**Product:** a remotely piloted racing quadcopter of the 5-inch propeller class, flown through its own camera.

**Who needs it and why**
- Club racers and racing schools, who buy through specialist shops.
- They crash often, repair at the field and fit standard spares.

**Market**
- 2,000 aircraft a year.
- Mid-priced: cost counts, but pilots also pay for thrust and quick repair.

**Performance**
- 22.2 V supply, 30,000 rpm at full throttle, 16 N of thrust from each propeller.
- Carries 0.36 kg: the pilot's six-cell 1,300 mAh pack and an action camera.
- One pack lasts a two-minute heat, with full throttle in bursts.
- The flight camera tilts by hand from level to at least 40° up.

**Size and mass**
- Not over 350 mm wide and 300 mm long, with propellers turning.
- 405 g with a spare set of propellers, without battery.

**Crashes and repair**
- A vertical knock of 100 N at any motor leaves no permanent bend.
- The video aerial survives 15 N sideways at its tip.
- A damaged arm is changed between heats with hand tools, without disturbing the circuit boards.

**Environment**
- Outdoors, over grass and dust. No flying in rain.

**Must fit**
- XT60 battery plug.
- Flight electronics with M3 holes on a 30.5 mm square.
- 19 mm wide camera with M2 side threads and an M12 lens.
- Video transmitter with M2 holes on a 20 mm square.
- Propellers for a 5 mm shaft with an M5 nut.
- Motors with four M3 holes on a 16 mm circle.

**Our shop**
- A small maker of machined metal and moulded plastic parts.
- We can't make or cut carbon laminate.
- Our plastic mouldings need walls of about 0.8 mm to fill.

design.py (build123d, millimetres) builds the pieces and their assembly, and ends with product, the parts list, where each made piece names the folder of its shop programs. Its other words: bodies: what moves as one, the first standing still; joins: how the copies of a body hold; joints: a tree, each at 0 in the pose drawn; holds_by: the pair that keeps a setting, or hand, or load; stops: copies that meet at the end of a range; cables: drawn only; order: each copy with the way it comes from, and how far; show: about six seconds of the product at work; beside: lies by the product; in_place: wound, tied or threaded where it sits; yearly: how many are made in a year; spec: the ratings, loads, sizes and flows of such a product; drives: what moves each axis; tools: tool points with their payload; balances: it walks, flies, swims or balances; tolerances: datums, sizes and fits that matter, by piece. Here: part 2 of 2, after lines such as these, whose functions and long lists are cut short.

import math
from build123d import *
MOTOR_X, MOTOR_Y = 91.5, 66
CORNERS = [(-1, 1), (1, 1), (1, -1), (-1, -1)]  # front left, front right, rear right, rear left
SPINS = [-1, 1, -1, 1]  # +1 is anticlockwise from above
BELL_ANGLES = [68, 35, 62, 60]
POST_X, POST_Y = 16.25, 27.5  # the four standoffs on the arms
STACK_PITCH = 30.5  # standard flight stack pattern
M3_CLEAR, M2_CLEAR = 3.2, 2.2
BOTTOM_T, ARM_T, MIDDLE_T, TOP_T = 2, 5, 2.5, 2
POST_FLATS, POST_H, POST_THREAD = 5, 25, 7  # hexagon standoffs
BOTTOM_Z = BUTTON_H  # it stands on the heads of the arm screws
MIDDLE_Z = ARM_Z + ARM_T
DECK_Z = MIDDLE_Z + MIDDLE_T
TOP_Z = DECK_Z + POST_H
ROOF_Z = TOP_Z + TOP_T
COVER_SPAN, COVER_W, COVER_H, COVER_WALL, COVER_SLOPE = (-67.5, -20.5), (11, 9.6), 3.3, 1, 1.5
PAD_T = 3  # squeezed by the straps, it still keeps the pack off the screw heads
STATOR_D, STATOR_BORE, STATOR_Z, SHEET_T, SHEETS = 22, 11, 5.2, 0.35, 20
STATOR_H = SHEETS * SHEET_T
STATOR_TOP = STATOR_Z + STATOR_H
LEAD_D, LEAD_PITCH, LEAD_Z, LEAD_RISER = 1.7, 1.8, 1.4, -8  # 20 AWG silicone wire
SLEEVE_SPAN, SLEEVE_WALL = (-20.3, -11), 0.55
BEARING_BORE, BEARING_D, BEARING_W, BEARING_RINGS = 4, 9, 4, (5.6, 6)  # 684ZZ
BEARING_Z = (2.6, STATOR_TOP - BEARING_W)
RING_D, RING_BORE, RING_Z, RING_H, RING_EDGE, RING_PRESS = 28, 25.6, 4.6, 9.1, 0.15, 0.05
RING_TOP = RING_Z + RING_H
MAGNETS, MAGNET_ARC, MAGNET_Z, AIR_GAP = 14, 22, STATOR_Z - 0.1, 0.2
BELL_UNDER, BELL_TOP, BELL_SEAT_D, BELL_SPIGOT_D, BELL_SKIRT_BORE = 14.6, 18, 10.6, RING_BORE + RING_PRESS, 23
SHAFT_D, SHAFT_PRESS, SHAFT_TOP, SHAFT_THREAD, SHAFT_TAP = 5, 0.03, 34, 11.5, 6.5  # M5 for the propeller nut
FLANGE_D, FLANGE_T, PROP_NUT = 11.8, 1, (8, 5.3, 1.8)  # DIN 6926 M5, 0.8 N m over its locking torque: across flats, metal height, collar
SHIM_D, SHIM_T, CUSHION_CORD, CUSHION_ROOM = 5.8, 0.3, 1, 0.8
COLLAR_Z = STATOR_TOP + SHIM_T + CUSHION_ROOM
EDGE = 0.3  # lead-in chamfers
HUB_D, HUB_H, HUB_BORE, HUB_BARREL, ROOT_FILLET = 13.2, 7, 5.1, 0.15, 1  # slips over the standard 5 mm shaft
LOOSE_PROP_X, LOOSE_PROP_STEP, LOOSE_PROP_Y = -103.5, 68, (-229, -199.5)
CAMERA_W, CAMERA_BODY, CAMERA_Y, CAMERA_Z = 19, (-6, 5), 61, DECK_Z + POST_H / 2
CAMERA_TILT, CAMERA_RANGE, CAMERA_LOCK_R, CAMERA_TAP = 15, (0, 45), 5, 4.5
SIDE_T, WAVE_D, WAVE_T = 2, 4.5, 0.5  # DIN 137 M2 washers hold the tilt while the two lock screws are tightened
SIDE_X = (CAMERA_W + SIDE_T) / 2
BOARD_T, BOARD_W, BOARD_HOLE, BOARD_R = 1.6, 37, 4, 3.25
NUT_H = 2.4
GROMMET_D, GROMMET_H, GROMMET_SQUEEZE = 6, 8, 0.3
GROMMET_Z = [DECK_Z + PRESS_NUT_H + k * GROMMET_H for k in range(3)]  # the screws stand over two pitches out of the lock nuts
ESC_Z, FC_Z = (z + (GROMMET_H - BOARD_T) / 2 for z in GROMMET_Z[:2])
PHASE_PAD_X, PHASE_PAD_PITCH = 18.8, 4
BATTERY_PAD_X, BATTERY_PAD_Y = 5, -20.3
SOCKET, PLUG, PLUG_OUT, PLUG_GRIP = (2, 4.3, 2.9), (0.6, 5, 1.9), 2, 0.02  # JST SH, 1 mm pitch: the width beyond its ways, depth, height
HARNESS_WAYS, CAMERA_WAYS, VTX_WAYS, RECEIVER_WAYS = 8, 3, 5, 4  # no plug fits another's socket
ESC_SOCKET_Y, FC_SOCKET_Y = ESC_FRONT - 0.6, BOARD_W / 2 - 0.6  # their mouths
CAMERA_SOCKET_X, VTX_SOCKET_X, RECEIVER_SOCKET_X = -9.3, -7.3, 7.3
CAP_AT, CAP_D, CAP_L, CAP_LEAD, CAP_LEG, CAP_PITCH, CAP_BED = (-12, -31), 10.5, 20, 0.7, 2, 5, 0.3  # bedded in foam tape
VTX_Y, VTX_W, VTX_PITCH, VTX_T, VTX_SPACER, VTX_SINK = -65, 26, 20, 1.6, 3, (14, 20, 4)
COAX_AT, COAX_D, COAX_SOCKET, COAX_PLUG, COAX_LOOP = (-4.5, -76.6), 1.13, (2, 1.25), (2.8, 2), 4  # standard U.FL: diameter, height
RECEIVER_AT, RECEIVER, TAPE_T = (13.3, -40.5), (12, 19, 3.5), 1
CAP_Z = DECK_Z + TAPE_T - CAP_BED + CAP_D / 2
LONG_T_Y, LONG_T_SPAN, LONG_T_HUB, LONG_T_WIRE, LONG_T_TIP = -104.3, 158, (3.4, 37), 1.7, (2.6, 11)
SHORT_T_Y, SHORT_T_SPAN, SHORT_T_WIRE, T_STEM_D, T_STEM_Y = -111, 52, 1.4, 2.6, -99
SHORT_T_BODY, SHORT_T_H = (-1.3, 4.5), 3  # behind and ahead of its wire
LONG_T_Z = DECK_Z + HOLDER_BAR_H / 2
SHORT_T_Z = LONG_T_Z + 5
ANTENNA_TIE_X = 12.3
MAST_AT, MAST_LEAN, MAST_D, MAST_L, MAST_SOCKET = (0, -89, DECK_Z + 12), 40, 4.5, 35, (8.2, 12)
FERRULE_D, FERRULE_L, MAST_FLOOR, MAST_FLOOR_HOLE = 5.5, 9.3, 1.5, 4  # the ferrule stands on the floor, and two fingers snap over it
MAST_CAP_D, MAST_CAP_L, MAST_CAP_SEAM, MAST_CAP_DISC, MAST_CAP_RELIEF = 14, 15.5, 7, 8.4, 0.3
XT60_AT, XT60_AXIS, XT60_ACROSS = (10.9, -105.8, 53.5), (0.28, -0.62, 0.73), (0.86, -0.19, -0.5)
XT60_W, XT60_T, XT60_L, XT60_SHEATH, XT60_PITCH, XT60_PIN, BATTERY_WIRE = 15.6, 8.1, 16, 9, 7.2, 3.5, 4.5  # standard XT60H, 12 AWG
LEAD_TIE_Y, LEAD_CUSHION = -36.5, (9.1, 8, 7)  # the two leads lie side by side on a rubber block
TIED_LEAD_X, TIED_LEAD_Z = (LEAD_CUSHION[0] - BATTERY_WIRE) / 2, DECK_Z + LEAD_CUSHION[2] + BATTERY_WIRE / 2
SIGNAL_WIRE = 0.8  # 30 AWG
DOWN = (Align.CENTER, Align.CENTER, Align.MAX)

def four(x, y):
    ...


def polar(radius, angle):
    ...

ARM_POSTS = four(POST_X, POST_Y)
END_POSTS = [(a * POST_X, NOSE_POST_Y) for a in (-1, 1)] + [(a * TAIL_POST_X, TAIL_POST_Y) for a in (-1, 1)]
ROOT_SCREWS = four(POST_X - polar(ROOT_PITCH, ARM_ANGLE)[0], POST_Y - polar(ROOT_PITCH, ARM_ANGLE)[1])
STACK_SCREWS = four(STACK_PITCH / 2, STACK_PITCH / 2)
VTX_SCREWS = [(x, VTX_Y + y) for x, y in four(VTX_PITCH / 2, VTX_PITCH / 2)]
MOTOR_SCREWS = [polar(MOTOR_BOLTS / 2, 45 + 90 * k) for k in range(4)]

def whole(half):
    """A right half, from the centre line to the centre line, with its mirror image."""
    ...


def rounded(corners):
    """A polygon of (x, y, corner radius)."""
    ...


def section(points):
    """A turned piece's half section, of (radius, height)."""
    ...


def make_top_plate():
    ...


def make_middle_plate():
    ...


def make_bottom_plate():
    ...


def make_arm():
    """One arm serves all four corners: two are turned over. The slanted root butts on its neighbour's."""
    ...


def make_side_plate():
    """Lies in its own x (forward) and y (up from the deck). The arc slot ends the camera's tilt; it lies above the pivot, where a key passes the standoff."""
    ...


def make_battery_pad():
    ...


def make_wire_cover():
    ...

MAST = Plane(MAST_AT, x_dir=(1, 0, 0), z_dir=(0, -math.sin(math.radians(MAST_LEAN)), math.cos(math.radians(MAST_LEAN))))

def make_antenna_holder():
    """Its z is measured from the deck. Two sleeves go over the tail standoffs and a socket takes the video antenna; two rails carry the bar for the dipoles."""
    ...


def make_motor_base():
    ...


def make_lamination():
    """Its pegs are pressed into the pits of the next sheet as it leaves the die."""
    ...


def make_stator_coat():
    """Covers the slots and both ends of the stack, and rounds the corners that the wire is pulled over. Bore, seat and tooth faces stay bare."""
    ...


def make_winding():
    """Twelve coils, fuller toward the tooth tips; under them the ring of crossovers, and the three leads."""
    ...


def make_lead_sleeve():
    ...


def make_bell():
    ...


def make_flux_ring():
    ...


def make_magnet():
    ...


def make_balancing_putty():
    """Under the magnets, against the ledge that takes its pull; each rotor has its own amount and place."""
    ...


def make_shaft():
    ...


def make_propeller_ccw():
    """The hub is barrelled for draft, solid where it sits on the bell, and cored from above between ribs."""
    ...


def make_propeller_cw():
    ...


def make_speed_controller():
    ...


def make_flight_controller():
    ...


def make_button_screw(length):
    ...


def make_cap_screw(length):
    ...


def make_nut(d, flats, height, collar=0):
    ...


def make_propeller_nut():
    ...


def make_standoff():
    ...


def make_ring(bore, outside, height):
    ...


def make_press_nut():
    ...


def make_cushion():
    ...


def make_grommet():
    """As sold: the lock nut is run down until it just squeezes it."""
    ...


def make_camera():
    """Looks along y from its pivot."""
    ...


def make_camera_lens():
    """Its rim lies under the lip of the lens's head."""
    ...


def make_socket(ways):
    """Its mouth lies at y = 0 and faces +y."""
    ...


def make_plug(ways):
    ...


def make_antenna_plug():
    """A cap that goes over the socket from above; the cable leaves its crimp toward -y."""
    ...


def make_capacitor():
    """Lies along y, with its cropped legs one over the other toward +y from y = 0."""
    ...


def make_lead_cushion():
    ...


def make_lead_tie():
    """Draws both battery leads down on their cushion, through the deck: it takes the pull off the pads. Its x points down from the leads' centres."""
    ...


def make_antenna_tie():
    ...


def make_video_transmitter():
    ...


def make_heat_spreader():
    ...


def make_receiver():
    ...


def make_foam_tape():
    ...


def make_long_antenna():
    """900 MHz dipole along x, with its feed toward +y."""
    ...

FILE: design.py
def make_short_antenna():
    """2.4 GHz dipole along x, with its feed toward +y."""
    rear, front = SHORT_T_BODY
    with BuildPart() as antenna:
        extrude(rounded(whole([(0, front, 0), (4.5, front, 1), (3, rear, 1), (0, rear, 0)])), SHORT_T_H / 2, both=True)
        Cylinder(SHORT_T_WIRE / 2, SHORT_T_SPAN, rotation=(0, 90, 0))
        with BuildSketch(Plane.ZX):
            Circle(T_STEM_D / 2)
        extrude(amount=T_STEM_Y - SHORT_T_Y)
    return antenna.part


def make_video_antenna():
    """The stiff feed with the ferrule at its foot, and on it the element that stands inside the cap."""
    top = MAST_L + MAST_CAP_L - 1
    with BuildPart() as antenna:
        revolve(section([(0, 0), (MAST_D / 2, 0), (MAST_D / 2, MAST_L + 2), (5, MAST_L + 3.2), (5, MAST_L + 4), (1.5, MAST_L + 4), (1.5, top - 1), (4.4, top - 1), (4.4, top), (0, top)]), Axis.Z)
        revolve(section([(0, 0), (FERRULE_D / 2 - EDGE, 0), (FERRULE_D / 2, EDGE), (FERRULE_D / 2, FERRULE_L), (0, FERRULE_L)]), Axis.Z)
        with Locations((0, 0, MAST_L + 8.7)), PolarLocations(4, 4):  # four slanted lobes
            Box(0.8, 1.6, 11, rotation=(25, 0, 0))
    return antenna.part


def make_video_antenna_cap():
    with BuildPart() as cap:
        for wall, mode in ((0, Mode.ADD), (1, Mode.SUBTRACT)):
            r, low, high = MAST_CAP_D / 2 - wall, MAST_L + wall, MAST_L + MAST_CAP_L - wall
            revolve(Plane.XZ * rounded([(0, low, 0), (r, low, 4.5 - wall), (r, high, 2.5 - wall), (0, high, 0)]), Axis.Z, mode=mode)
        with Locations((0, 0, MAST_L)):
            Cylinder(MAST_D / 2, 4, mode=Mode.SUBTRACT)
        with Locations((0, 0, MAST_L + MAST_CAP_SEAM)):  # the seam between cup and lid
            Torus(MAST_CAP_D / 2, MAST_CAP_RELIEF, mode=Mode.SUBTRACT)
        with Locations((0, 0, MAST_L + MAST_CAP_L)):
            Cylinder(MAST_CAP_DISC / 2, MAST_CAP_RELIEF, align=DOWN, mode=Mode.SUBTRACT)
    return cap.part


def xt60_outline(inset):
    x, y = XT60_W / 2 - inset, XT60_T / 2 - inset
    return rounded([(-x, -y, 0.6), (x - 2.6, -y, 1), (x, 2.6 - y, 1), (x, y - 2.6, 1), (x - 2.6, y, 1), (-x, y, 0.6)])


def make_battery_plug():
    with BuildPart() as plug:
        extrude(Plane.XY.offset(XT60_SHEATH) * xt60_outline(0), XT60_L)
        extrude(Plane.XY.offset(XT60_SHEATH + XT60_L) * xt60_outline(0.8), -8, mode=Mode.SUBTRACT)
        with GridLocations(XT60_PITCH, 0, 2, 1):
            Hole(XT60_PIN / 2)
    return plug.part


def make_plug_sheath():
    with BuildPart() as sheath:
        with BuildSketch():
            RectangleRounded(XT60_W - 1.5, XT60_T - 1, 3)
        with BuildSketch(Plane.XY.offset(XT60_SHEATH)):
            RectangleRounded(XT60_W + 0.6, XT60_T + 0.6, 2.5)
        loft()
        with GridLocations(XT60_PITCH, 0, 2, 1):
            Hole(BATTERY_WIRE / 2 + 0.1)
    return sheath.part


def make_plug_pin():
    """With its solder cup in the sheath, and its split tip."""
    tip = XT60_SHEATH + XT60_L - 1
    with BuildPart() as pin:
        revolve(section([(0, 4), (2.1, 4), (2.1, XT60_SHEATH), (XT60_PIN / 2, XT60_SHEATH), (XT60_PIN / 2, tip - 0.6), (1.3, tip), (0.7, tip), (0.7, tip - 5), (0, tip - 5)]), Axis.Z)
        with Locations((0, 0, tip)):
            for angle in (45, 135):
                Box(XT60_PIN + 1, 0.4, 4.5, rotation=(0, 0, angle), align=DOWN, mode=Mode.SUBTRACT)
    return pin.part


# ================================================================ places
OVER = Rot(180, 0, 0)
HEADINGS = [math.degrees(math.atan2(b * (MOTOR_Y - POST_Y), a * (MOTOR_X - POST_X))) for a, b in CORNERS]
MOTORS = [Location((x, y, MIDDLE_Z), (0, 0, heading)) for (x, y), heading in zip(four(MOTOR_X, MOTOR_Y), HEADINGS)]
ROTORS = [Location((x, y, MIDDLE_Z), (0, 0, angle)) for (x, y), angle in zip(four(MOTOR_X, MOTOR_Y), BELL_ANGLES)]
ARMS = [motor * (Pos(0, 0, -ARM_T) if a == b else OVER) for motor, (a, b) in zip(MOTORS, CORNERS)]
CAMERA = Location((0, CAMERA_Y, CAMERA_Z), (CAMERA_TILT, 0, 0))
PIVOT_SCREWS, LOCK_SCREWS = ([CAMERA * Location((a * (SIDE_X + SIDE_T / 2), 0, z), (0, a * 90, 0)) for a in (-1, 1)] for z in (0, CAMERA_LOCK_R))
SOCKETS = [Pos(0, ESC_SOCKET_Y, ESC_Z + BOARD_T), Pos(0, FC_SOCKET_Y, FC_Z + BOARD_T)]
CAMERA_SOCKET = Pos(CAMERA_SOCKET_X, FC_SOCKET_Y, FC_Z + BOARD_T)
VTX_SOCKET, RECEIVER_SOCKET = (Location((x, -FC_SOCKET_Y, FC_Z + BOARD_T), (0, 0, 180)) for x in (VTX_SOCKET_X, RECEIVER_SOCKET_X))
VTX_Z = DECK_Z + VTX_SPACER
XT60 = Plane(XT60_AT, x_dir=Vector(XT60_AXIS).cross(Vector(XT60_ACROSS)).cross(Vector(XT60_AXIS)), z_dir=XT60_AXIS).location
LOOSE = [Location((LOOSE_PROP_X + k * LOOSE_PROP_STEP, LOOSE_PROP_Y[k % 2], 0), (0, 0, -90 if k % 2 else 90)) for k in range(4)]

if __name__ == "__main__":
    arm, standoff, side_plate, cover = make_arm(), make_standoff(), make_side_plate(), make_wire_cover()
    base, lamination, coat, winding, sleeve = make_motor_base(), make_lamination(), make_stator_coat(), make_winding(), make_lead_sleeve()
    bell, flux_ring, magnet, putty, shaft, cushion = make_bell(), make_flux_ring(), make_magnet(), make_balancing_putty(), make_shaft(), make_cushion()
    inner_ring, outer_ring = make_ring(BEARING_BORE, BEARING_RINGS[0], BEARING_W), make_ring(BEARING_RINGS[1], BEARING_D, BEARING_W)
    shim, spacer, wave = make_ring(BEARING_BORE + 0.05, SHIM_D, SHIM_T), make_ring(M2_CLEAR, 4, VTX_SPACER), make_ring(M2_CLEAR, WAVE_D, WAVE_T)
    cw, ccw = make_propeller_cw(), make_propeller_ccw()
    lying = [place * Pos(0, 0, -ccw.bounding_box().min.Z) for place in LOOSE]
    m3 = {length: make_button_screw(length) for length in (5, 6, 8, 12, 14, 25)}
    m2 = {length: make_cap_screw(length) for length in (6, 10)}
    prop_nut, lock_nut, vtx_nut = make_propeller_nut(), make_nut(3, 5.5, NUT_H, 1.6), make_nut(2, 4, 1.6, 0.6)
    press_nut, grommet, socket, plug, pin = make_press_nut(), make_grommet(), make_socket(HARNESS_WAYS), make_plug(HARNESS_WAYS), make_plug_pin()
    antenna_tie, tape = make_antenna_tie(), make_foam_tape()
    assembly = Compound(children=[
        Pos(0, 0, MIDDLE_Z) * make_middle_plate(),  # Middle plate-1
        Pos(0, 0, BOTTOM_Z) * make_bottom_plate(),  # Bottom plate-1
        Pos(0, 0, TOP_Z) * make_top_plate(),  # Top plate-1
        Pos(0, 0, ROOF_Z) * make_battery_pad(),  # Battery pad-1
        *[place * arm for place in ARMS],  # Arm
        *[place * cover for place in MOTORS],  # Wire cover
        *[Pos(x, y, DECK_Z) * standoff for x, y in ARM_POSTS + END_POSTS],  # Standoff
        *[Pos(x, y, DECK_Z) * press_nut for x, y in ROOT_SCREWS + STACK_SCREWS],  # Press nut
        *[Pos(x, y, BOTTOM_Z) * OVER * m3[12] for x, y in ROOT_SCREWS],  # Inner arm screw, thread lock
        *[Pos(x, y, BOTTOM_Z) * OVER * m3[14] for x, y in ARM_POSTS],  # Outer arm screw, thread lock
        *[Pos(x, y, MIDDLE_Z) * OVER * m3[8] for x, y in END_POSTS],  # Deck screw, thread lock
        *[Pos(x, y, ROOF_Z) * m3[6] for x, y in ARM_POSTS + END_POSTS],  # Top screw, thread lock
        *[place * base for place in MOTORS],  # Motor base
        *[place * Pos(x, y, -ARM_T) * OVER * m3[8] for place in MOTORS for x, y in MOTOR_SCREWS],  # Motor screw, thread lock
        *[place * Pos(0, 0, STATOR_Z + k * SHEET_T) * lamination for place in MOTORS for k in range(SHEETS)],  # Stator lamination
        *[place * coat for place in MOTORS],  # Stator coat
        *[place * winding for place in MOTORS],  # Motor winding
        *[place * sleeve for place in MOTORS],  # Lead sleeve
        *[place * Pos(0, 0, z) * outer_ring for place in MOTORS for z in BEARING_Z],  # Bearing outer ring
        *[place * Pos(0, 0, z) * inner_ring for place in ROTORS for z in BEARING_Z],  # Bearing inner ring
        *[place * shaft for place in ROTORS],  # Motor shaft
        *[place * bell for place in ROTORS],  # Motor bell
        *[place * flux_ring for place in ROTORS],  # Rotor flux ring
        *[place * Rot(0, 0, k * 360 / MAGNETS) * magnet for place in ROTORS for k in range(MAGNETS)],  # Magnet
        *[place * putty for place in ROTORS],  # Balancing putty
        *[place * Pos(0, 0, STATOR_TOP) * shim for place in ROTORS],  # Shaft washer
        *[place * Pos(0, 0, COLLAR_Z - CUSHION_ROOM / 2) * cushion for place in ROTORS],  # Cushion O-ring
        *[place * Pos(0, 0, BEARING_Z[0]) * OVER * m3[5] for place in ROTORS],  # Shaft screw, thread lock
        *[place * cw for place in [p * Pos(0, 0, BELL_TOP) for p in ROTORS[0::2]] + lying[0::2]],  # Propeller CW
        *[place * ccw for place in [p * Pos(0, 0, BELL_TOP) for p in ROTORS[1::2]] + lying[1::2]],  # Propeller CCW
        *[place * Pos(0, 0, BELL_TOP + HUB_H) * prop_nut for place in ROTORS],  # Propeller nut
        *[Pos(x, y, MIDDLE_Z) * OVER * m3[25] for x, y in STACK_SCREWS],  # Stack screw, thread lock
        *[Pos(x, y, z) * grommet for z in GROMMET_Z[:2] for x, y in STACK_SCREWS],  # Grommet
        *[Pos(x, y, GROMMET_Z[2] - GROMMET_SQUEEZE) * lock_nut for x, y in STACK_SCREWS],  # Stack lock nut
        Pos(0, 0, ESC_Z) * make_speed_controller(),  # Speed controller board-1
        Pos(0, 0, FC_Z) * make_flight_controller(),  # Flight controller board-1
        *[place * socket for place in SOCKETS],  # Harness socket
        *[place * plug for place in SOCKETS],  # Harness plug
        CAMERA_SOCKET * make_socket(CAMERA_WAYS),  # Camera socket-1
        CAMERA_SOCKET * make_plug(CAMERA_WAYS),  # Camera plug-1
        VTX_SOCKET * make_socket(VTX_WAYS),  # Transmitter socket-1
        VTX_SOCKET * make_plug(VTX_WAYS),  # Transmitter plug-1
        RECEIVER_SOCKET * make_socket(RECEIVER_WAYS),  # Receiver socket-1
        RECEIVER_SOCKET * make_plug(RECEIVER_WAYS),  # Receiver plug-1
        Pos(*CAP_AT, CAP_Z) * make_capacitor(),  # Capacitor-1
        Pos(0, LEAD_TIE_Y, DECK_Z) * make_lead_cushion(),  # Lead cushion-1
        Plane((0, LEAD_TIE_Y, TIED_LEAD_Z), x_dir=(0, 0, -1), z_dir=(0, 1, 0)).location * make_lead_tie(),  # Lead tie-1
        *[Plane.YZ.offset(a * SIDE_X - SIDE_T / 2).location * Pos(0, DECK_Z, 0) * side_plate for a in (-1, 1)],  # Camera side plate
        CAMERA * make_camera(),  # Camera-1
        CAMERA * make_camera_lens(),  # Camera lens-1
        *[place * wave for place in PIVOT_SCREWS],  # Camera washer
        *[place * m2[6] for place in [p * Pos(0, 0, WAVE_T) for p in PIVOT_SCREWS] + LOCK_SCREWS],  # Camera screw
        Pos(0, VTX_Y, VTX_Z) * make_video_transmitter(),  # Video transmitter-1
        Pos(0, VTX_Y, VTX_Z) * make_heat_spreader(),  # Heat spreader-1
        *[Pos(x, y, DECK_Z) * spacer for x, y in VTX_SCREWS],  # Transmitter spacer
        *[Pos(x, y, MIDDLE_Z) * OVER * m2[10] for x, y in VTX_SCREWS],  # Transmitter screw
        *[Pos(x, y, VTX_Z + VTX_T) * vtx_nut for x, y in VTX_SCREWS],  # Transmitter nut
        *[Pos(x, y, DECK_Z) * tape for x, y in (RECEIVER_AT, (CAP_AT[0], CAP_AT[1] - CAP_L / 2))],  # Foam tape
        Pos(*RECEIVER_AT, DECK_Z + TAPE_T) * make_receiver(),  # Receiver-1
        Pos(0, 0, DECK_Z) * make_antenna_holder(),  # Antenna holder-1
        Pos(0, LONG_T_Y, LONG_T_Z) * make_long_antenna(),  # Long antenna-1
        Pos(0, SHORT_T_Y, SHORT_T_Z) * make_short_antenna(),  # Short antenna-1
        *[Plane.YZ.offset(a * ANTENNA_TIE_X).location * Pos(LONG_T_Y, LONG_T_Z, 0) * antenna_tie for a in (-1, 1)],  # Antenna tie
        MAST.location * make_video_antenna(),  # Video antenna-1
        MAST.location * make_video_antenna_cap(),  # Video antenna cap-1
        Pos(*COAX_AT, VTX_Z + VTX_T) * make_antenna_plug(),  # Antenna plug-1
        XT60 * make_battery_plug(),  # Battery plug-1
        XT60 * make_plug_sheath(),  # Plug sheath-1
        *[XT60 * Pos(a * XT60_PITCH / 2, 0, 0) * pin for a in (-1, 1)],  # Plug pin
    ])


# ================================================================ wiring
def spot(place, *local):
    return tuple(round(v, 2) for v in (place * Pos(*local)).position)


def wire(d, finish, *points, first="frame"):
    """A cable through the points, which runs at each along the chord between its neighbours."""
    ways = [(Vector(points[min(k + 1, len(points) - 1)]) - Vector(points[max(k - 1, 0)])).normalized() for k in range(len(points))]
    return {"d": d, "finish": finish, "through": [["frame" if k else first, list(p), [round(v, 3) for v in way]] for k, (p, way) in enumerate(zip(points, ways))]}


def motor_wire(corner, phase):
    """From the sleeve, under the cover, outside the standoff one above the other, down to its pad."""
    (a, b), place, pad = CORNERS[corner], MOTORS[corner], ESC_Z + BOARD_T + LEAD_D / 2
    side, lift, y = a * b * (phase - 1) * LEAD_PITCH, phase * LEAD_PITCH, (2.5 - phase) * PHASE_PAD_PITCH
    along = [spot(place, x, side, z) for x, z in ((SLEEVE_SPAN[0], LEAD_Z), (-30, 1), (-60, 1), (COVER_SPAN[0], 1))]
    inside = [(24.2, 29 + lift, 11.8 + lift / 2), (20.7, 23.5, 15.3 + lift), (20.2, 16, pad - 0.3 + lift), (19.6, y + 3.4, pad + 0.2 + lift * 0.85), (PHASE_PAD_X, y, pad)]
    return wire(LEAD_D, "black rubber", *along, *[(a * x, b * y, z) for x, y, z in inside])


def battery_wire(a, finish, *middle):
    pad = ESC_Z + BOARD_T + BATTERY_WIRE / 2
    return wire(BATTERY_WIRE, finish, (a * BATTERY_PAD_X, BATTERY_PAD_Y, pad), (a * 3.6, -27, pad + 0.6),
                *[(a * TIED_LEAD_X, LEAD_TIE_Y + y, TIED_LEAD_Z) for y in (2, -2)], (a * TIED_LEAD_X, -48, 22), *middle,
                spot(XT60, a * XT60_PITCH / 2, 0, -2), spot(XT60, a * XT60_PITCH / 2, 0, 4))


def capacitor_wire(a, finish, *middle):
    """A slack pigtail, sleeved at the leg, to its pad under the speed controller, which so floats free on its grommets."""
    return wire(LEAD_D, finish, (CAP_AT[0], CAP_AT[1] + CAP_LEG, CAP_Z - a * CAP_PITCH / 2), *middle, (a * CAP_PITCH / 2, BATTERY_PAD_Y, ESC_Z - LEAD_D / 2))


def harness_wire(k, finish):
    x, low, high = k - (HARNESS_WAYS - 1) / 2, ESC_Z + BOARD_T + SOCKET[2] / 2, FC_Z + BOARD_T + SOCKET[2] / 2
    y0, y1 = ESC_SOCKET_Y + PLUG_OUT, FC_SOCKET_Y + PLUG_OUT
    return wire(SIGNAL_WIRE, finish, (x, y0, low), (x, y0 + 2, low + 0.2), (x, y0 + 5.5, (low + high) / 2), (x, y0 + 2, high - 0.2), (x, y1, high))


def from_plug(socket, x):
    """Where a wire leaves a plug, and a point straight behind it."""
    return [spot(socket, x, PLUG_OUT + y, SOCKET[2] / 2) for y in (0, 2.5)]


def camera_wire(k):
    """From the camera in a loop that leaves slack for the tilt, to its plug: red on pin 3 (5 V), black on 2, yellow on 1 (video)."""
    side = k - 1
    return wire(SIGNAL_WIRE, SIGNAL_COLOURS[k], spot(CAMERA, 1.25 * side, CAMERA_BODY[0] - 2, 4), (1.25 * side, 47, 23), (1.25 * side - 2, 40, 16.5), (1.2 * side - 6.5, 32, 19),
                (side + CAMERA_SOCKET_X, 26.5, 25.5), *from_plug(CAMERA_SOCKET, side)[::-1], first="camera")


def transmitter_wire(k):
    """From its plug, over the capacitor and a screw, to the transmitter's own pads."""
    x = 1.1 * k - 12
    return wire(SIGNAL_WIRE, SIGNAL_COLOURS[k], *from_plug(VTX_SOCKET, 2 - k), (x, -36, 27), (x, -51, 24), (x, -59, 19.5), (x, VTX_Y, VTX_Z + VTX_T + SIGNAL_WIRE / 2))


def receiver_wire(k):
    return wire(SIGNAL_WIRE, SIGNAL_COLOURS[k], *from_plug(RECEIVER_SOCKET, k - 1.5), (11.4 - k, -28.5, 25), (13 - k, -34, 20), (13.5 - k, RECEIVER_AT[1] + 1.5, RECEIVER_Z + RECEIVER[2] / 2))

def video_coax():
    """From its plug through one slack turn, and up through the floor of the antenna's socket."""
    x, y, z = COAX_AT[0], COAX_AT[1] - COAX_PLUG[0], VTX_Z + VTX_T + COAX_PLUG[1] - 0.8
    turn = [(x * (1 - k / 10), y - 2 - polar(COAX_LOOP, 45 * k)[1], z + COAX_LOOP - polar(COAX_LOOP, 45 * k)[0]) for k in range(10)]
    return wire(COAX_D, "black rubber", (x, y, z), *[spot(Pos(*point), 0, 0, 0) for point in turn], spot(MAST.location, 0, 0, -3), MAST_AT)


SIGNAL_COLOURS = ["red rubber", "black rubber", "yellow rubber", "white rubber"]
RECEIVER_Z = DECK_Z + TAPE_T + RECEIVER[2] / 2
RECEIVER_REAR = RECEIVER_AT[1] - RECEIVER[1] / 2
# Rails and what hangs on them:
#   battery 22.2 V (25.2 V full), 8 A in a hover, 130 A at full throttle and 150 A in bursts, with a surge diode and no fuse: XT60 -> 12 AWG leads -> speed controller, with the capacitor across its pads
#   full throttle: a propeller gives 16 N at 30,000 rpm and takes 0.165 N m, which is 32 A a motor; that empties a 1,300 mAh pack in 36 s
#   each motor, 20 A rated and 38 A at peak: a three-phase bridge of the speed controller -> three 20 AWG wires; it commutates from back-EMF and brakes electrically, with no encoder
#   10 V 0.1 A and 3.3 V 0.06 A: a converter and a regulator on the speed controller -> its gate drivers and processors
#   heat: at full throttle the bridges lose 18 W hot, and shunt and copper 10 W, which only the airstream of flight takes away: full throttle is not for the bench
#   battery 1 A, two grounds, current signal and four throttle lines, which also report speed: eight-wire harness -> flight controller
#   5 V 2 A: converter on the flight controller -> camera (three-way plug, video back), receiver (four-way plug, serial port) and the 3.3 V regulator for processor, gyro and barometer
#   9 V 2 A: converter on the flight controller -> video transmitter (five-way plug, with video and control)
#   aerials: coaxial leads from the receiver to both dipoles, and from the transmitter to the capped antenna
#   firmware: the processors take the stock open-source flight and motor programs, loaded after soldering
#   stop: the radio's arming switch, or loss of signal, cuts all four throttle lines; the plug is the only isolator
CABLES = [
    *[motor_wire(corner, phase) for corner in range(4) for phase in range(3)],
    battery_wire(-1, "#f0381e rubber", (-1.8, -60, 27.3), (-0.4, -71, 34.2), (0.9, -82, 42), (3.6, -93, 49)),
    battery_wire(1, "black rubber", (3.4, -60, 25.8), (4, -72, 30), (3.9, -84, 34.5), (7.6, -94.5, 43)),
    capacitor_wire(-1, "red rubber", (-10.4, -27, 18.7), (-7, -25.6, 16), (-4, -23.2, 14.9)),
    capacitor_wire(1, "black rubber", (-9.8, -27.3, 14.2), (-5, -27, 13.6), (0.5, -24.8, 14.3)),
    *[harness_wire(k, f"{colour} rubber") for k, colour in enumerate(["orange", "black", "white", "white", "white", "white", "red", "black"])],
    *[camera_wire(k) for k in range(CAMERA_WAYS)],
    *[lead(k) for lead in (transmitter_wire, receiver_wire) for k in range(len(SIGNAL_COLOURS))],
    wire(COAX_D, "black rubber", (16, RECEIVER_REAR, RECEIVER_Z), (15.5, -57, 15.5), (12.5, -66, 19.5), (6.6, -77.5, 20), (3.5, -86, 16), (0.6, -94, LONG_T_Z + 0.3), (0, T_STEM_Y, LONG_T_Z)),
    wire(COAX_D, "black rubber", (17.5, RECEIVER_REAR, RECEIVER_Z), (17, -57, 16), (13.5, -67, 21.2), (6.3, -78, 22), (3.8, -86, 18.3), (1.6, -92, 17.4), (0.2, -96.5, SHORT_T_Z - 0.2), (0, T_STEM_Y, SHORT_T_Z)),
    video_coax(),
]


# ================================================================ product
def named(piece, *numbers):
    return [f"{piece}-{k}" for k in numbers]


def share(piece, each, motor):
    """The copies of a piece that belong to one motor."""
    return named(piece, *range((motor - 1) * each + 1, motor * each + 1))


def every(piece, count):
    return share(piece, count, 1)


def propeller(motor):
    return f"Propeller {'CCW' if SPINS[motor - 1] > 0 else 'CW'}-{(motor + 1) // 2}"


def put(copies, way=(0, 0, 1), travel=40):
    return {"put": [copies] if isinstance(copies, str) else copies, "from": list(way), "travel": travel}


def rotor_copies(m):
    ones = ("Motor shaft", "Motor bell", "Rotor flux ring", "Balancing putty", "Shaft washer", "Cushion O-ring", "Shaft screw, thread lock", "Propeller nut")
    return [f"{piece}-{m}" for piece in ones] + share("Magnet", MAGNETS, m) + share("Bearing inner ring", 2, m) + [propeller(m)]


def motor_joins(m):
    base, bell, ring, coat, sheets = f"Motor base-{m}", f"Motor bell-{m}", f"Rotor flux ring-{m}", f"Stator coat-{m}", share("Stator lamination", SHEETS, m)
    return [*[[lower, upper, "press"] for lower, upper in zip(sheets, sheets[1:])], [coat, sheets[-1], "glue"],
            [f"Motor winding-{m}", coat, "glue"],  # varnished
            [f"Lead sleeve-{m}", f"Motor winding-{m}", "glue"],
            [sheets[0], base, "glue"], *[[outer, base, "glue"] for outer in share("Bearing outer ring", 2, m)],
            [ring, bell, "press"], [ring, bell, "glue"],  # the fit centres the ring; retaining compound for 180 C, with activator, on seat and shoulder carries the torque
            [f"Motor shaft-{m}", bell, "press"], *[[magnet, ring, "glue"] for magnet in share("Magnet", MAGNETS, m)], [f"Balancing putty-{m}", ring, "glue"],
            [f"Wire cover-{m}", f"Arm-{m}", "glue"]]  # double-sided tape, which peels off to change a motor


def motor_order(m):
    inward = [-v for v in polar(1, HEADINGS[m - 1])] + [0]
    bearings, sheets = list(zip(share("Bearing outer ring", 2, m), share("Bearing inner ring", 2, m))), share("Stator lamination", SHEETS, m)
    return [{"group": f"magnet ring {m}", "steps": [{"put": [f"Rotor flux ring-{m}"]}, put(share("Magnet", MAGNETS, m))]},
            {"group": f"rotor {m}", "steps": [{"put": [f"Motor shaft-{m}"]}, put(f"Motor bell-{m}"), put(f"@magnet ring {m}", BELOW), {"put": [f"Balancing putty-{m}"], "in_place": "poured"},
                                              put(f"Cushion O-ring-{m}", BELOW), put(f"Shaft washer-{m}", BELOW)]},
            {"group": f"stator {m}", "steps": [{"put": sheets[:1]}, *[put(sheet, travel=5) for sheet in sheets[1:]],  # the die stacks them
                                               {"put": [f"Stator coat-{m}"], "in_place": "poured"}, {"put": [f"Motor winding-{m}"], "in_place": "wound"}, put(f"Lead sleeve-{m}", inward, 15)]},
            {"group": f"motor {m}", "steps": [{"put": [f"Motor base-{m}"]}, put(list(bearings[0]), BELOW), put(list(bearings[1])), put(f"@stator {m}"),
                                              put(f"@rotor {m}"), put(f"Shaft screw, thread lock-{m}", BELOW)]},
            put(f"@motor {m}"), put(share("Motor screw, thread lock", 4, m), BELOW)]


def board_order(name, board, k, *more):
    return [{"group": name, "steps": [{"put": [board]}, put([f"Harness socket-{k}", *more]), put(share("Grommet", 4, k))]}, put(f"@{name}"), put(f"Harness plug-{k}", AHEAD, 6)]


def camera_side_order(k, side):
    return [put(copies, (side, 0, 0)) for copies in (f"Camera side plate-{k}", f"Camera washer-{k}", named("Camera screw", k, k + 2))]


def made(folder, material, finish):
    return {"folder": folder, "material": material, "finish": finish}


def bought(name, material, finish, grams, **more):
    return {"bought": name, "material": material, "finish": finish, "grams": grams, **more}


def screw(size):
    return {"bought": size, "finish": "blackened steel"}


BELOW, AHEAD, BEHIND = (0, 0, -1), (0, 1, 0), (0, -1, 0)
MODULES = {"Camera": CAMERA_WAYS, "Transmitter": VTX_WAYS, "Receiver": RECEIVER_WAYS}
LEADS = {"Harness": HARNESS_WAYS, **MODULES}
MOTOR_NUMBERS = (1, 2, 3, 4)
ROTOR_NAMES = ["front left rotor", "front right rotor", "rear right rotor", "rear left rotor"]
FRAME_MATERIAL = "aluminium 7075-T6"
FRAME_FINISH = "black anodised"
CAMERA_UNIT = "FPV micro camera 19 x 19, 1200 TVL, 5 V 0.6 W, M12 lens"
VTX_UNIT = "video transmitter module 5.8 GHz 800 mW, 9 V 4 W, 20 x 20 mount, with heat spreader"
MAST_UNIT = "video antenna 5.8 GHz RHCP, capped, on a coaxial feed"
XT60_UNIT = "XT60H male battery plug with sheath, 60 A lasting, 180 A in bursts"
CAMERA_THREADS = [{"male": False, "d": 2, "pitch": 0.4, "from": [a * CAMERA_W / 2, 0, z], "to": [a * (CAMERA_W / 2 - CAMERA_TAP), 0, z]} for a in (-1, 1) for z in (0, CAMERA_LOCK_R)]
POST_THREADS = [{"male": False, "d": 3, "pitch": 0.5, "from": [0, 0, a], "to": [0, 0, b]} for a, b in ((0, POST_THREAD), (POST_H, POST_H - POST_THREAD))]
TILT_RANGE = [end - CAMERA_TILT for end in CAMERA_RANGE]


def spin(turns, *throttle):
    return {name: way * round(360 * (turns + more)) for name, way, more in zip(ROTOR_NAMES, SPINS, throttle or (0,) * 4)}


product = {
    "name": "5-inch FPV racing quadcopter",
    "yearly": 2000,
    "pieces": {
        "Middle plate": made("middle_plate", FRAME_MATERIAL, FRAME_FINISH),
        "Bottom plate": made("bottom_plate", FRAME_MATERIAL, FRAME_FINISH),
        "Top plate": made("top_plate", FRAME_MATERIAL, FRAME_FINISH),
        "Arm": made("arm", FRAME_MATERIAL, FRAME_FINISH),
        "Battery pad": made("battery_pad", "rubber EPDM", "black rubber"),
        "Wire cover": made("wire_cover", "ASA", "#0c0c0d plastic"),
        "Camera side plate": made("side_plate", "aluminium 6061-T6", "grey anodised"),
        "Antenna holder": made("antenna_holder", "PA12", "#222224 plastic"),
        "Motor base": made("motor_base", "aluminium 7075-T6", "black anodised"),
        "Stator lamination": made("lamination", "electrical steel M270-35A", "steel"),
        "Motor shaft": made("shaft", "stainless steel 420", "stainless steel"),
        "Motor bell": made("bell", "aluminium 7075-T6", "red anodised"),
        "Rotor flux ring": made("flux_ring", "mild steel S235", "blackened steel"),  # the black is passivated zinc
        "Propeller CW": made("propeller_cw", "PC", "clear"),
        "Propeller CCW": made("propeller_ccw", "PC", "clear"),
        "Speed controller board": made("speed_controller", "FR4", "black plastic"),
        "Flight controller board": made("flight_controller", "FR4", "black plastic"),
        "Stator coat": bought("insulating epoxy resin, class H, fused on from powder 0.2 thick", "epoxy resin", "#2c6247 paint", 0.4),
        "Motor winding": bought("enamelled copper wire 0.5, class 200: brushless stator 2207, 9 turns a tooth in delta, 1750 KV, 22.2 V 38 A, with three leads", "copper", "copper", 5.3),
        "Balancing putty": bought("balancing putty, two-part epoxy", "epoxy", "#3a6ea8 plastic", 0.01),
        "Standoff": bought("hexagon standoff M3 x 25, female-female, 5 across flats, aluminium", "aluminium", "black anodised", 1.1, threads=POST_THREADS),
        "Magnet": bought("arc magnet N52H, 7 x 4.6 x 1.6", "NdFeB", "#3c4246 paint", 0.38),
        "Bearing outer ring": {"bought": "BEARING 684"},
        "Bearing inner ring": {"bought": "BEARING 684"},
        "Shaft washer": bought("bearing shim 4 x 5.8 x 0.3", "brass", "brass", 0.03),
        "Cushion O-ring": {"bought": "ORING 4x1"},
        "Lead sleeve": bought("heat-shrink sleeve 6 mm, adhesive lined", "polyolefin", "black rubber", 0.1, flexible=True),
        "Shaft screw, thread lock": screw("ISO7380 M3x5"),
        "Top screw, thread lock": screw("ISO7380 M3x6"),
        "Deck screw, thread lock": screw("ISO7380 M3x8"),
        "Motor screw, thread lock": screw("ISO7380 M3x8"),
        "Inner arm screw, thread lock": screw("ISO7380 M3x12"),
        "Outer arm screw, thread lock": screw("ISO7380 M3x14"),
        "Stack screw, thread lock": screw("ISO7380 M3x25"),
        "Camera screw": screw("ISO4762 M2x6"),
        "Camera washer": screw("DIN137 M2"),
        "Transmitter screw": screw("ISO4762 M2x10"),
        "Press nut": {"bought": "CLINCH M3"},
        "Stack lock nut": {"bought": "ISO10511 M3"},
        "Transmitter nut": {"bought": "ISO10511 M2"},
        "Propeller nut": bought("flange lock nut M5 with nylon insert, DIN 6926", "steel", "zinc steel", 2, threads=[{"male": False, "d": SHAFT_D, "pitch": 0.8, "from": [0, 0, 0], "to": [0, 0, PROP_NUT[1]]}]),
        "Transmitter spacer": bought("round spacer M2 x 3, bore 2.2, outside 4, nylon", "pa66", "black plastic", 0.03),
        "Grommet": bought("flight stack damping grommet M3 x 8, for a 4 mm hole", "silicone", "#4aa8d8 rubber", 0.15),
        **{f"{lead} socket": bought(f"JST SM{ways:02d}B-SRSS-TB socket, {ways} ways, 1 A", "PA9T", "#eee8d8 plastic", round(0.025 * ways, 2)) for lead, ways in LEADS.items()},
        **{f"{lead} plug": bought(f"JST SHR-{ways:02d}V-S plug, {ways} ways, keyed, 1 A", "PBT", "white plastic", round(0.012 * ways, 2)) for lead, ways in LEADS.items()},
        "Antenna plug": bought("U.FL plug, crimped on the antenna's 1.13 coaxial lead", "brass", "gold", 0.06),
        "Lead cushion": bought("self-adhesive rubber block 9 x 8 x 7", "rubber", "black rubber", 0.6),
        "Capacitor": bought("electrolytic capacitor 1000 uF 35 V, low ESR, 10 x 20", "aluminium", "#1c2230 plastic", 2.8),
        **{f"{held} tie": bought("cable tie 2.5 x 100, nylon, 80 N", "pa66", "black plastic", 0.15, flexible=True) for held in ("Lead", "Antenna")},
        "Camera": bought(CAMERA_UNIT, "ABS", "black plastic", 7.8, threads=CAMERA_THREADS),
        "Camera lens": bought(CAMERA_UNIT, "glass", "clear", 0.2),
        "Video transmitter": bought(VTX_UNIT, "FR4", "#1a1a1c plastic", 6),
        "Heat spreader": bought(VTX_UNIT, "aluminium", "black anodised", 2.2),
        "Receiver": bought("dual-band radio receiver module 900 MHz and 2.4 GHz, 5 V 0.5 W, sleeved", "FR4", "#2a3440 plastic", 1.8),
        "Foam tape": bought("double-sided foam tape 1 mm", "foam", "black rubber", 0.05),
        "Long antenna": bought("T dipole antenna 900 MHz, 158 mm", "TPE", "black rubber", 2.5),
        "Short antenna": bought("T dipole antenna 2.4 GHz, 52 mm", "TPE", "black rubber", 1),
        "Video antenna": bought(MAST_UNIT, "copper", "#3a3a40 plastic", 4),
        "Video antenna cap": bought(MAST_UNIT, "PC", "clear", 0.9),
        "Battery plug": bought(XT60_UNIT, "PA66", "#242427 plastic", 1.4),
        "Plug sheath": bought(XT60_UNIT, "PA66", "#55565a plastic", 0.8),
        "Plug pin": bought(XT60_UNIT, "brass", "gold", 1.3),
    },
    "bodies": {"frame": [], **{name: rotor_copies(m) for name, m in zip(ROTOR_NAMES, MOTOR_NUMBERS)}, "camera": ["Camera-1", "Camera lens-1", *every("Camera screw", 4), *every("Camera washer", 2)]},
    "joins": [
        *[join for m in MOTOR_NUMBERS for join in motor_joins(m)],
        *[[nut, "Middle plate-1", "press"] for nut in every("Press nut", 8)],  # the hardened kind of this nut, for sheet to 90 HRB
        ["Battery pad-1", "Top plate-1", "glue"],  # its back is self-adhesive
        ["Harness socket-1", "Speed controller board-1", "solder"], ["Harness socket-2", "Flight controller board-1", "solder"],
        *[[f"{module} socket-1", "Flight controller board-1", "solder"] for module in MODULES],
        # The plugs hold by friction and pull out by hand
        *[[f"Harness plug-{k}", f"Harness socket-{k}", "press"] for k in (1, 2)], *[[f"{module} plug-1", f"{module} socket-1", "press"] for module in MODULES],
        ["Antenna plug-1", "Video transmitter-1", "press"],
        *[[plate, "Middle plate-1", "press"] for plate in every("Camera side plate", 2)],
        ["Lead cushion-1", "Middle plate-1", "glue"], ["Lead tie-1", "Lead cushion-1", "tie"],
        *[[tape, held, "glue"] for tape, part in zip(every("Foam tape", 2), ("Receiver-1", "Capacitor-1")) for held in ("Middle plate-1", part)],
        *[[tie, held, "tie"] for tie in every("Antenna tie", 2) for held in ("Antenna holder-1", "Long antenna-1")],
        ["Short antenna-1", "Antenna holder-1", "snap"], ["Video antenna-1", "Antenna holder-1", "snap"],
    ],
    "joints": [
        *[{"name": name, "type": "hinge", "on": "frame", "moves": name, "at": list(spot(place, 0, 0, STATOR_Z + STATOR_H / 2)), "axis": [0, 0, 1]} for name, place in zip(ROTOR_NAMES, MOTORS)],
        {"name": "camera tilt", "type": "hinge", "on": "frame", "moves": "camera", "at": [0, CAMERA_Y, CAMERA_Z], "axis": [1, 0, 0], "range": TILT_RANGE,
         "holds_by": ["Camera washer-1", "Camera side plate-1"]},  # in flight the two lock screws clamp it as well
    ],
    "stops": [{"joint": "camera tilt", "at": end, "between": ["Camera screw-3", "Camera side plate-1"]} for end in TILT_RANGE],
    # 1750 rpm a volt is 5.5 mN m an ampere: 0.1 N m at 20 A, 0.2 N m at 38 A, and 30,000 rpm under load on six cells
    # The winding pulls on the fourteen magnets that are bonded into the flux ring
    "drives": [{"joint": name, "by": [f"Motor winding-{m}", f"Rotor flux ring-{m}"], "rated": 0.1, "peak": 0.2, "speed": 180000} for name, m in zip(ROTOR_NAMES, MOTOR_NUMBERS)],
    "tools": [{"on": "Battery pad-1", "at": [0, -5, ROOF_Z + PAD_T], "payload_kg": 0.36}],  # the pilot's battery and action camera, under straps of their own round the top plate
    "balances": True,
    # The flux ring's seat stays 0.015 to 0.05 tight, so that it centres the magnets
    "tolerances": {"Motor bell": {"features": [{"at": [BELL_SPIGOT_D / 2, 0, RING_TOP - 0.6], "size": "h6"}]},
                   "Rotor flux ring": {"features": [{"at": [RING_BORE / 2, 0, RING_TOP - 0.6], "size": "H7"}]}},
    "beside": named("Propeller CW", 3, 4) + named("Propeller CCW", 3, 4),
    "cables": CABLES,
    "order": [
        {"put": ["Middle plate-1"]}, put(every("Press nut", 8)), put(every("Stack screw, thread lock", 4), BELOW),
        *[put(arm, BELOW) for arm in every("Arm", 4)], put("Bottom plate-1", BELOW), put(every("Inner arm screw, thread lock", 4), BELOW),
        put(every("Standoff", 8)), put(every("Outer arm screw, thread lock", 4), BELOW), put(every("Deck screw, thread lock", 4), BELOW),
        *[step for m in MOTOR_NUMBERS for step in motor_order(m)],
        put([*every("Foam tape", 2), "Lead cushion-1"]), put(["Receiver-1", "Capacitor-1"]),
        *board_order("speed controller", "Speed controller board-1", 1), put(every("Wire cover", 4)),
        *board_order("flight controller", "Flight controller board-1", 2, *[f"{module} socket-1" for module in MODULES]), put(every("Stack lock nut", 4)),
        put(every("Transmitter screw", 4), BELOW), put(every("Transmitter spacer", 4)), put(["Video transmitter-1", "Heat spreader-1"]), put(every("Transmitter nut", 4)),
        put(["Transmitter plug-1", "Receiver plug-1"], BEHIND, 6),
        put("Antenna holder-1"), put("Long antenna-1", BEHIND, 15), {"put": every("Antenna tie", 2), "in_place": "tied"}, put("Short antenna-1", BEHIND, 15),
        put(["Video antenna-1", "Video antenna cap-1"], tuple(MAST.z_dir), 20), put("Antenna plug-1", travel=5),
        {"group": "camera cage", "steps": [{"put": ["Camera-1", "Camera lens-1"]}, *camera_side_order(1, -1), *camera_side_order(2, 1)]},
        put("@camera cage"), put("Camera plug-1", AHEAD, 6),
        put(["Battery plug-1", "Plug sheath-1", *every("Plug pin", 2)], (1, 0, 0)),  # it hangs on its two leads, which are soldered when the speed controller goes in
        {"put": ["Lead tie-1"], "in_place": "tied"},
        put("Top plate-1", travel=8), put(every("Top screw, thread lock", 8)), put("Battery pad-1"),
        put([propeller(m) for m in MOTOR_NUMBERS]), put(every("Propeller nut", 4)),
        put(named("Propeller CW", 3, 4) + named("Propeller CCW", 3, 4)),
    ],
    "show": [{"move": {"camera tilt": TILT_RANGE[1]}, "seconds": 0.8}, {"move": {"camera tilt": 10, **spin(1)}, "seconds": 1},
             {"move": spin(5), "seconds": 1.6, "steady": True}, {"move": spin(8, 0, 0, 2, 2), "seconds": 1.3, "steady": True},
             {"move": spin(11, 2, 0, 2, 4), "seconds": 1.3, "steady": True}],
    "spec": {"grams": 405, "volts": 22.2, "use": "outdoor", "rpm": 30000, "mates": [["Middle plate-1", f"holes {STACK_PITCH}"]],
             "loads": [{"on": "Motor shaft-2", "newtons": 16, "way": [0, 0, 1], "at": list(spot(MOTORS[1], 0, 0, BELL_TOP + HUB_H))}]},  # one propeller's full thrust
}
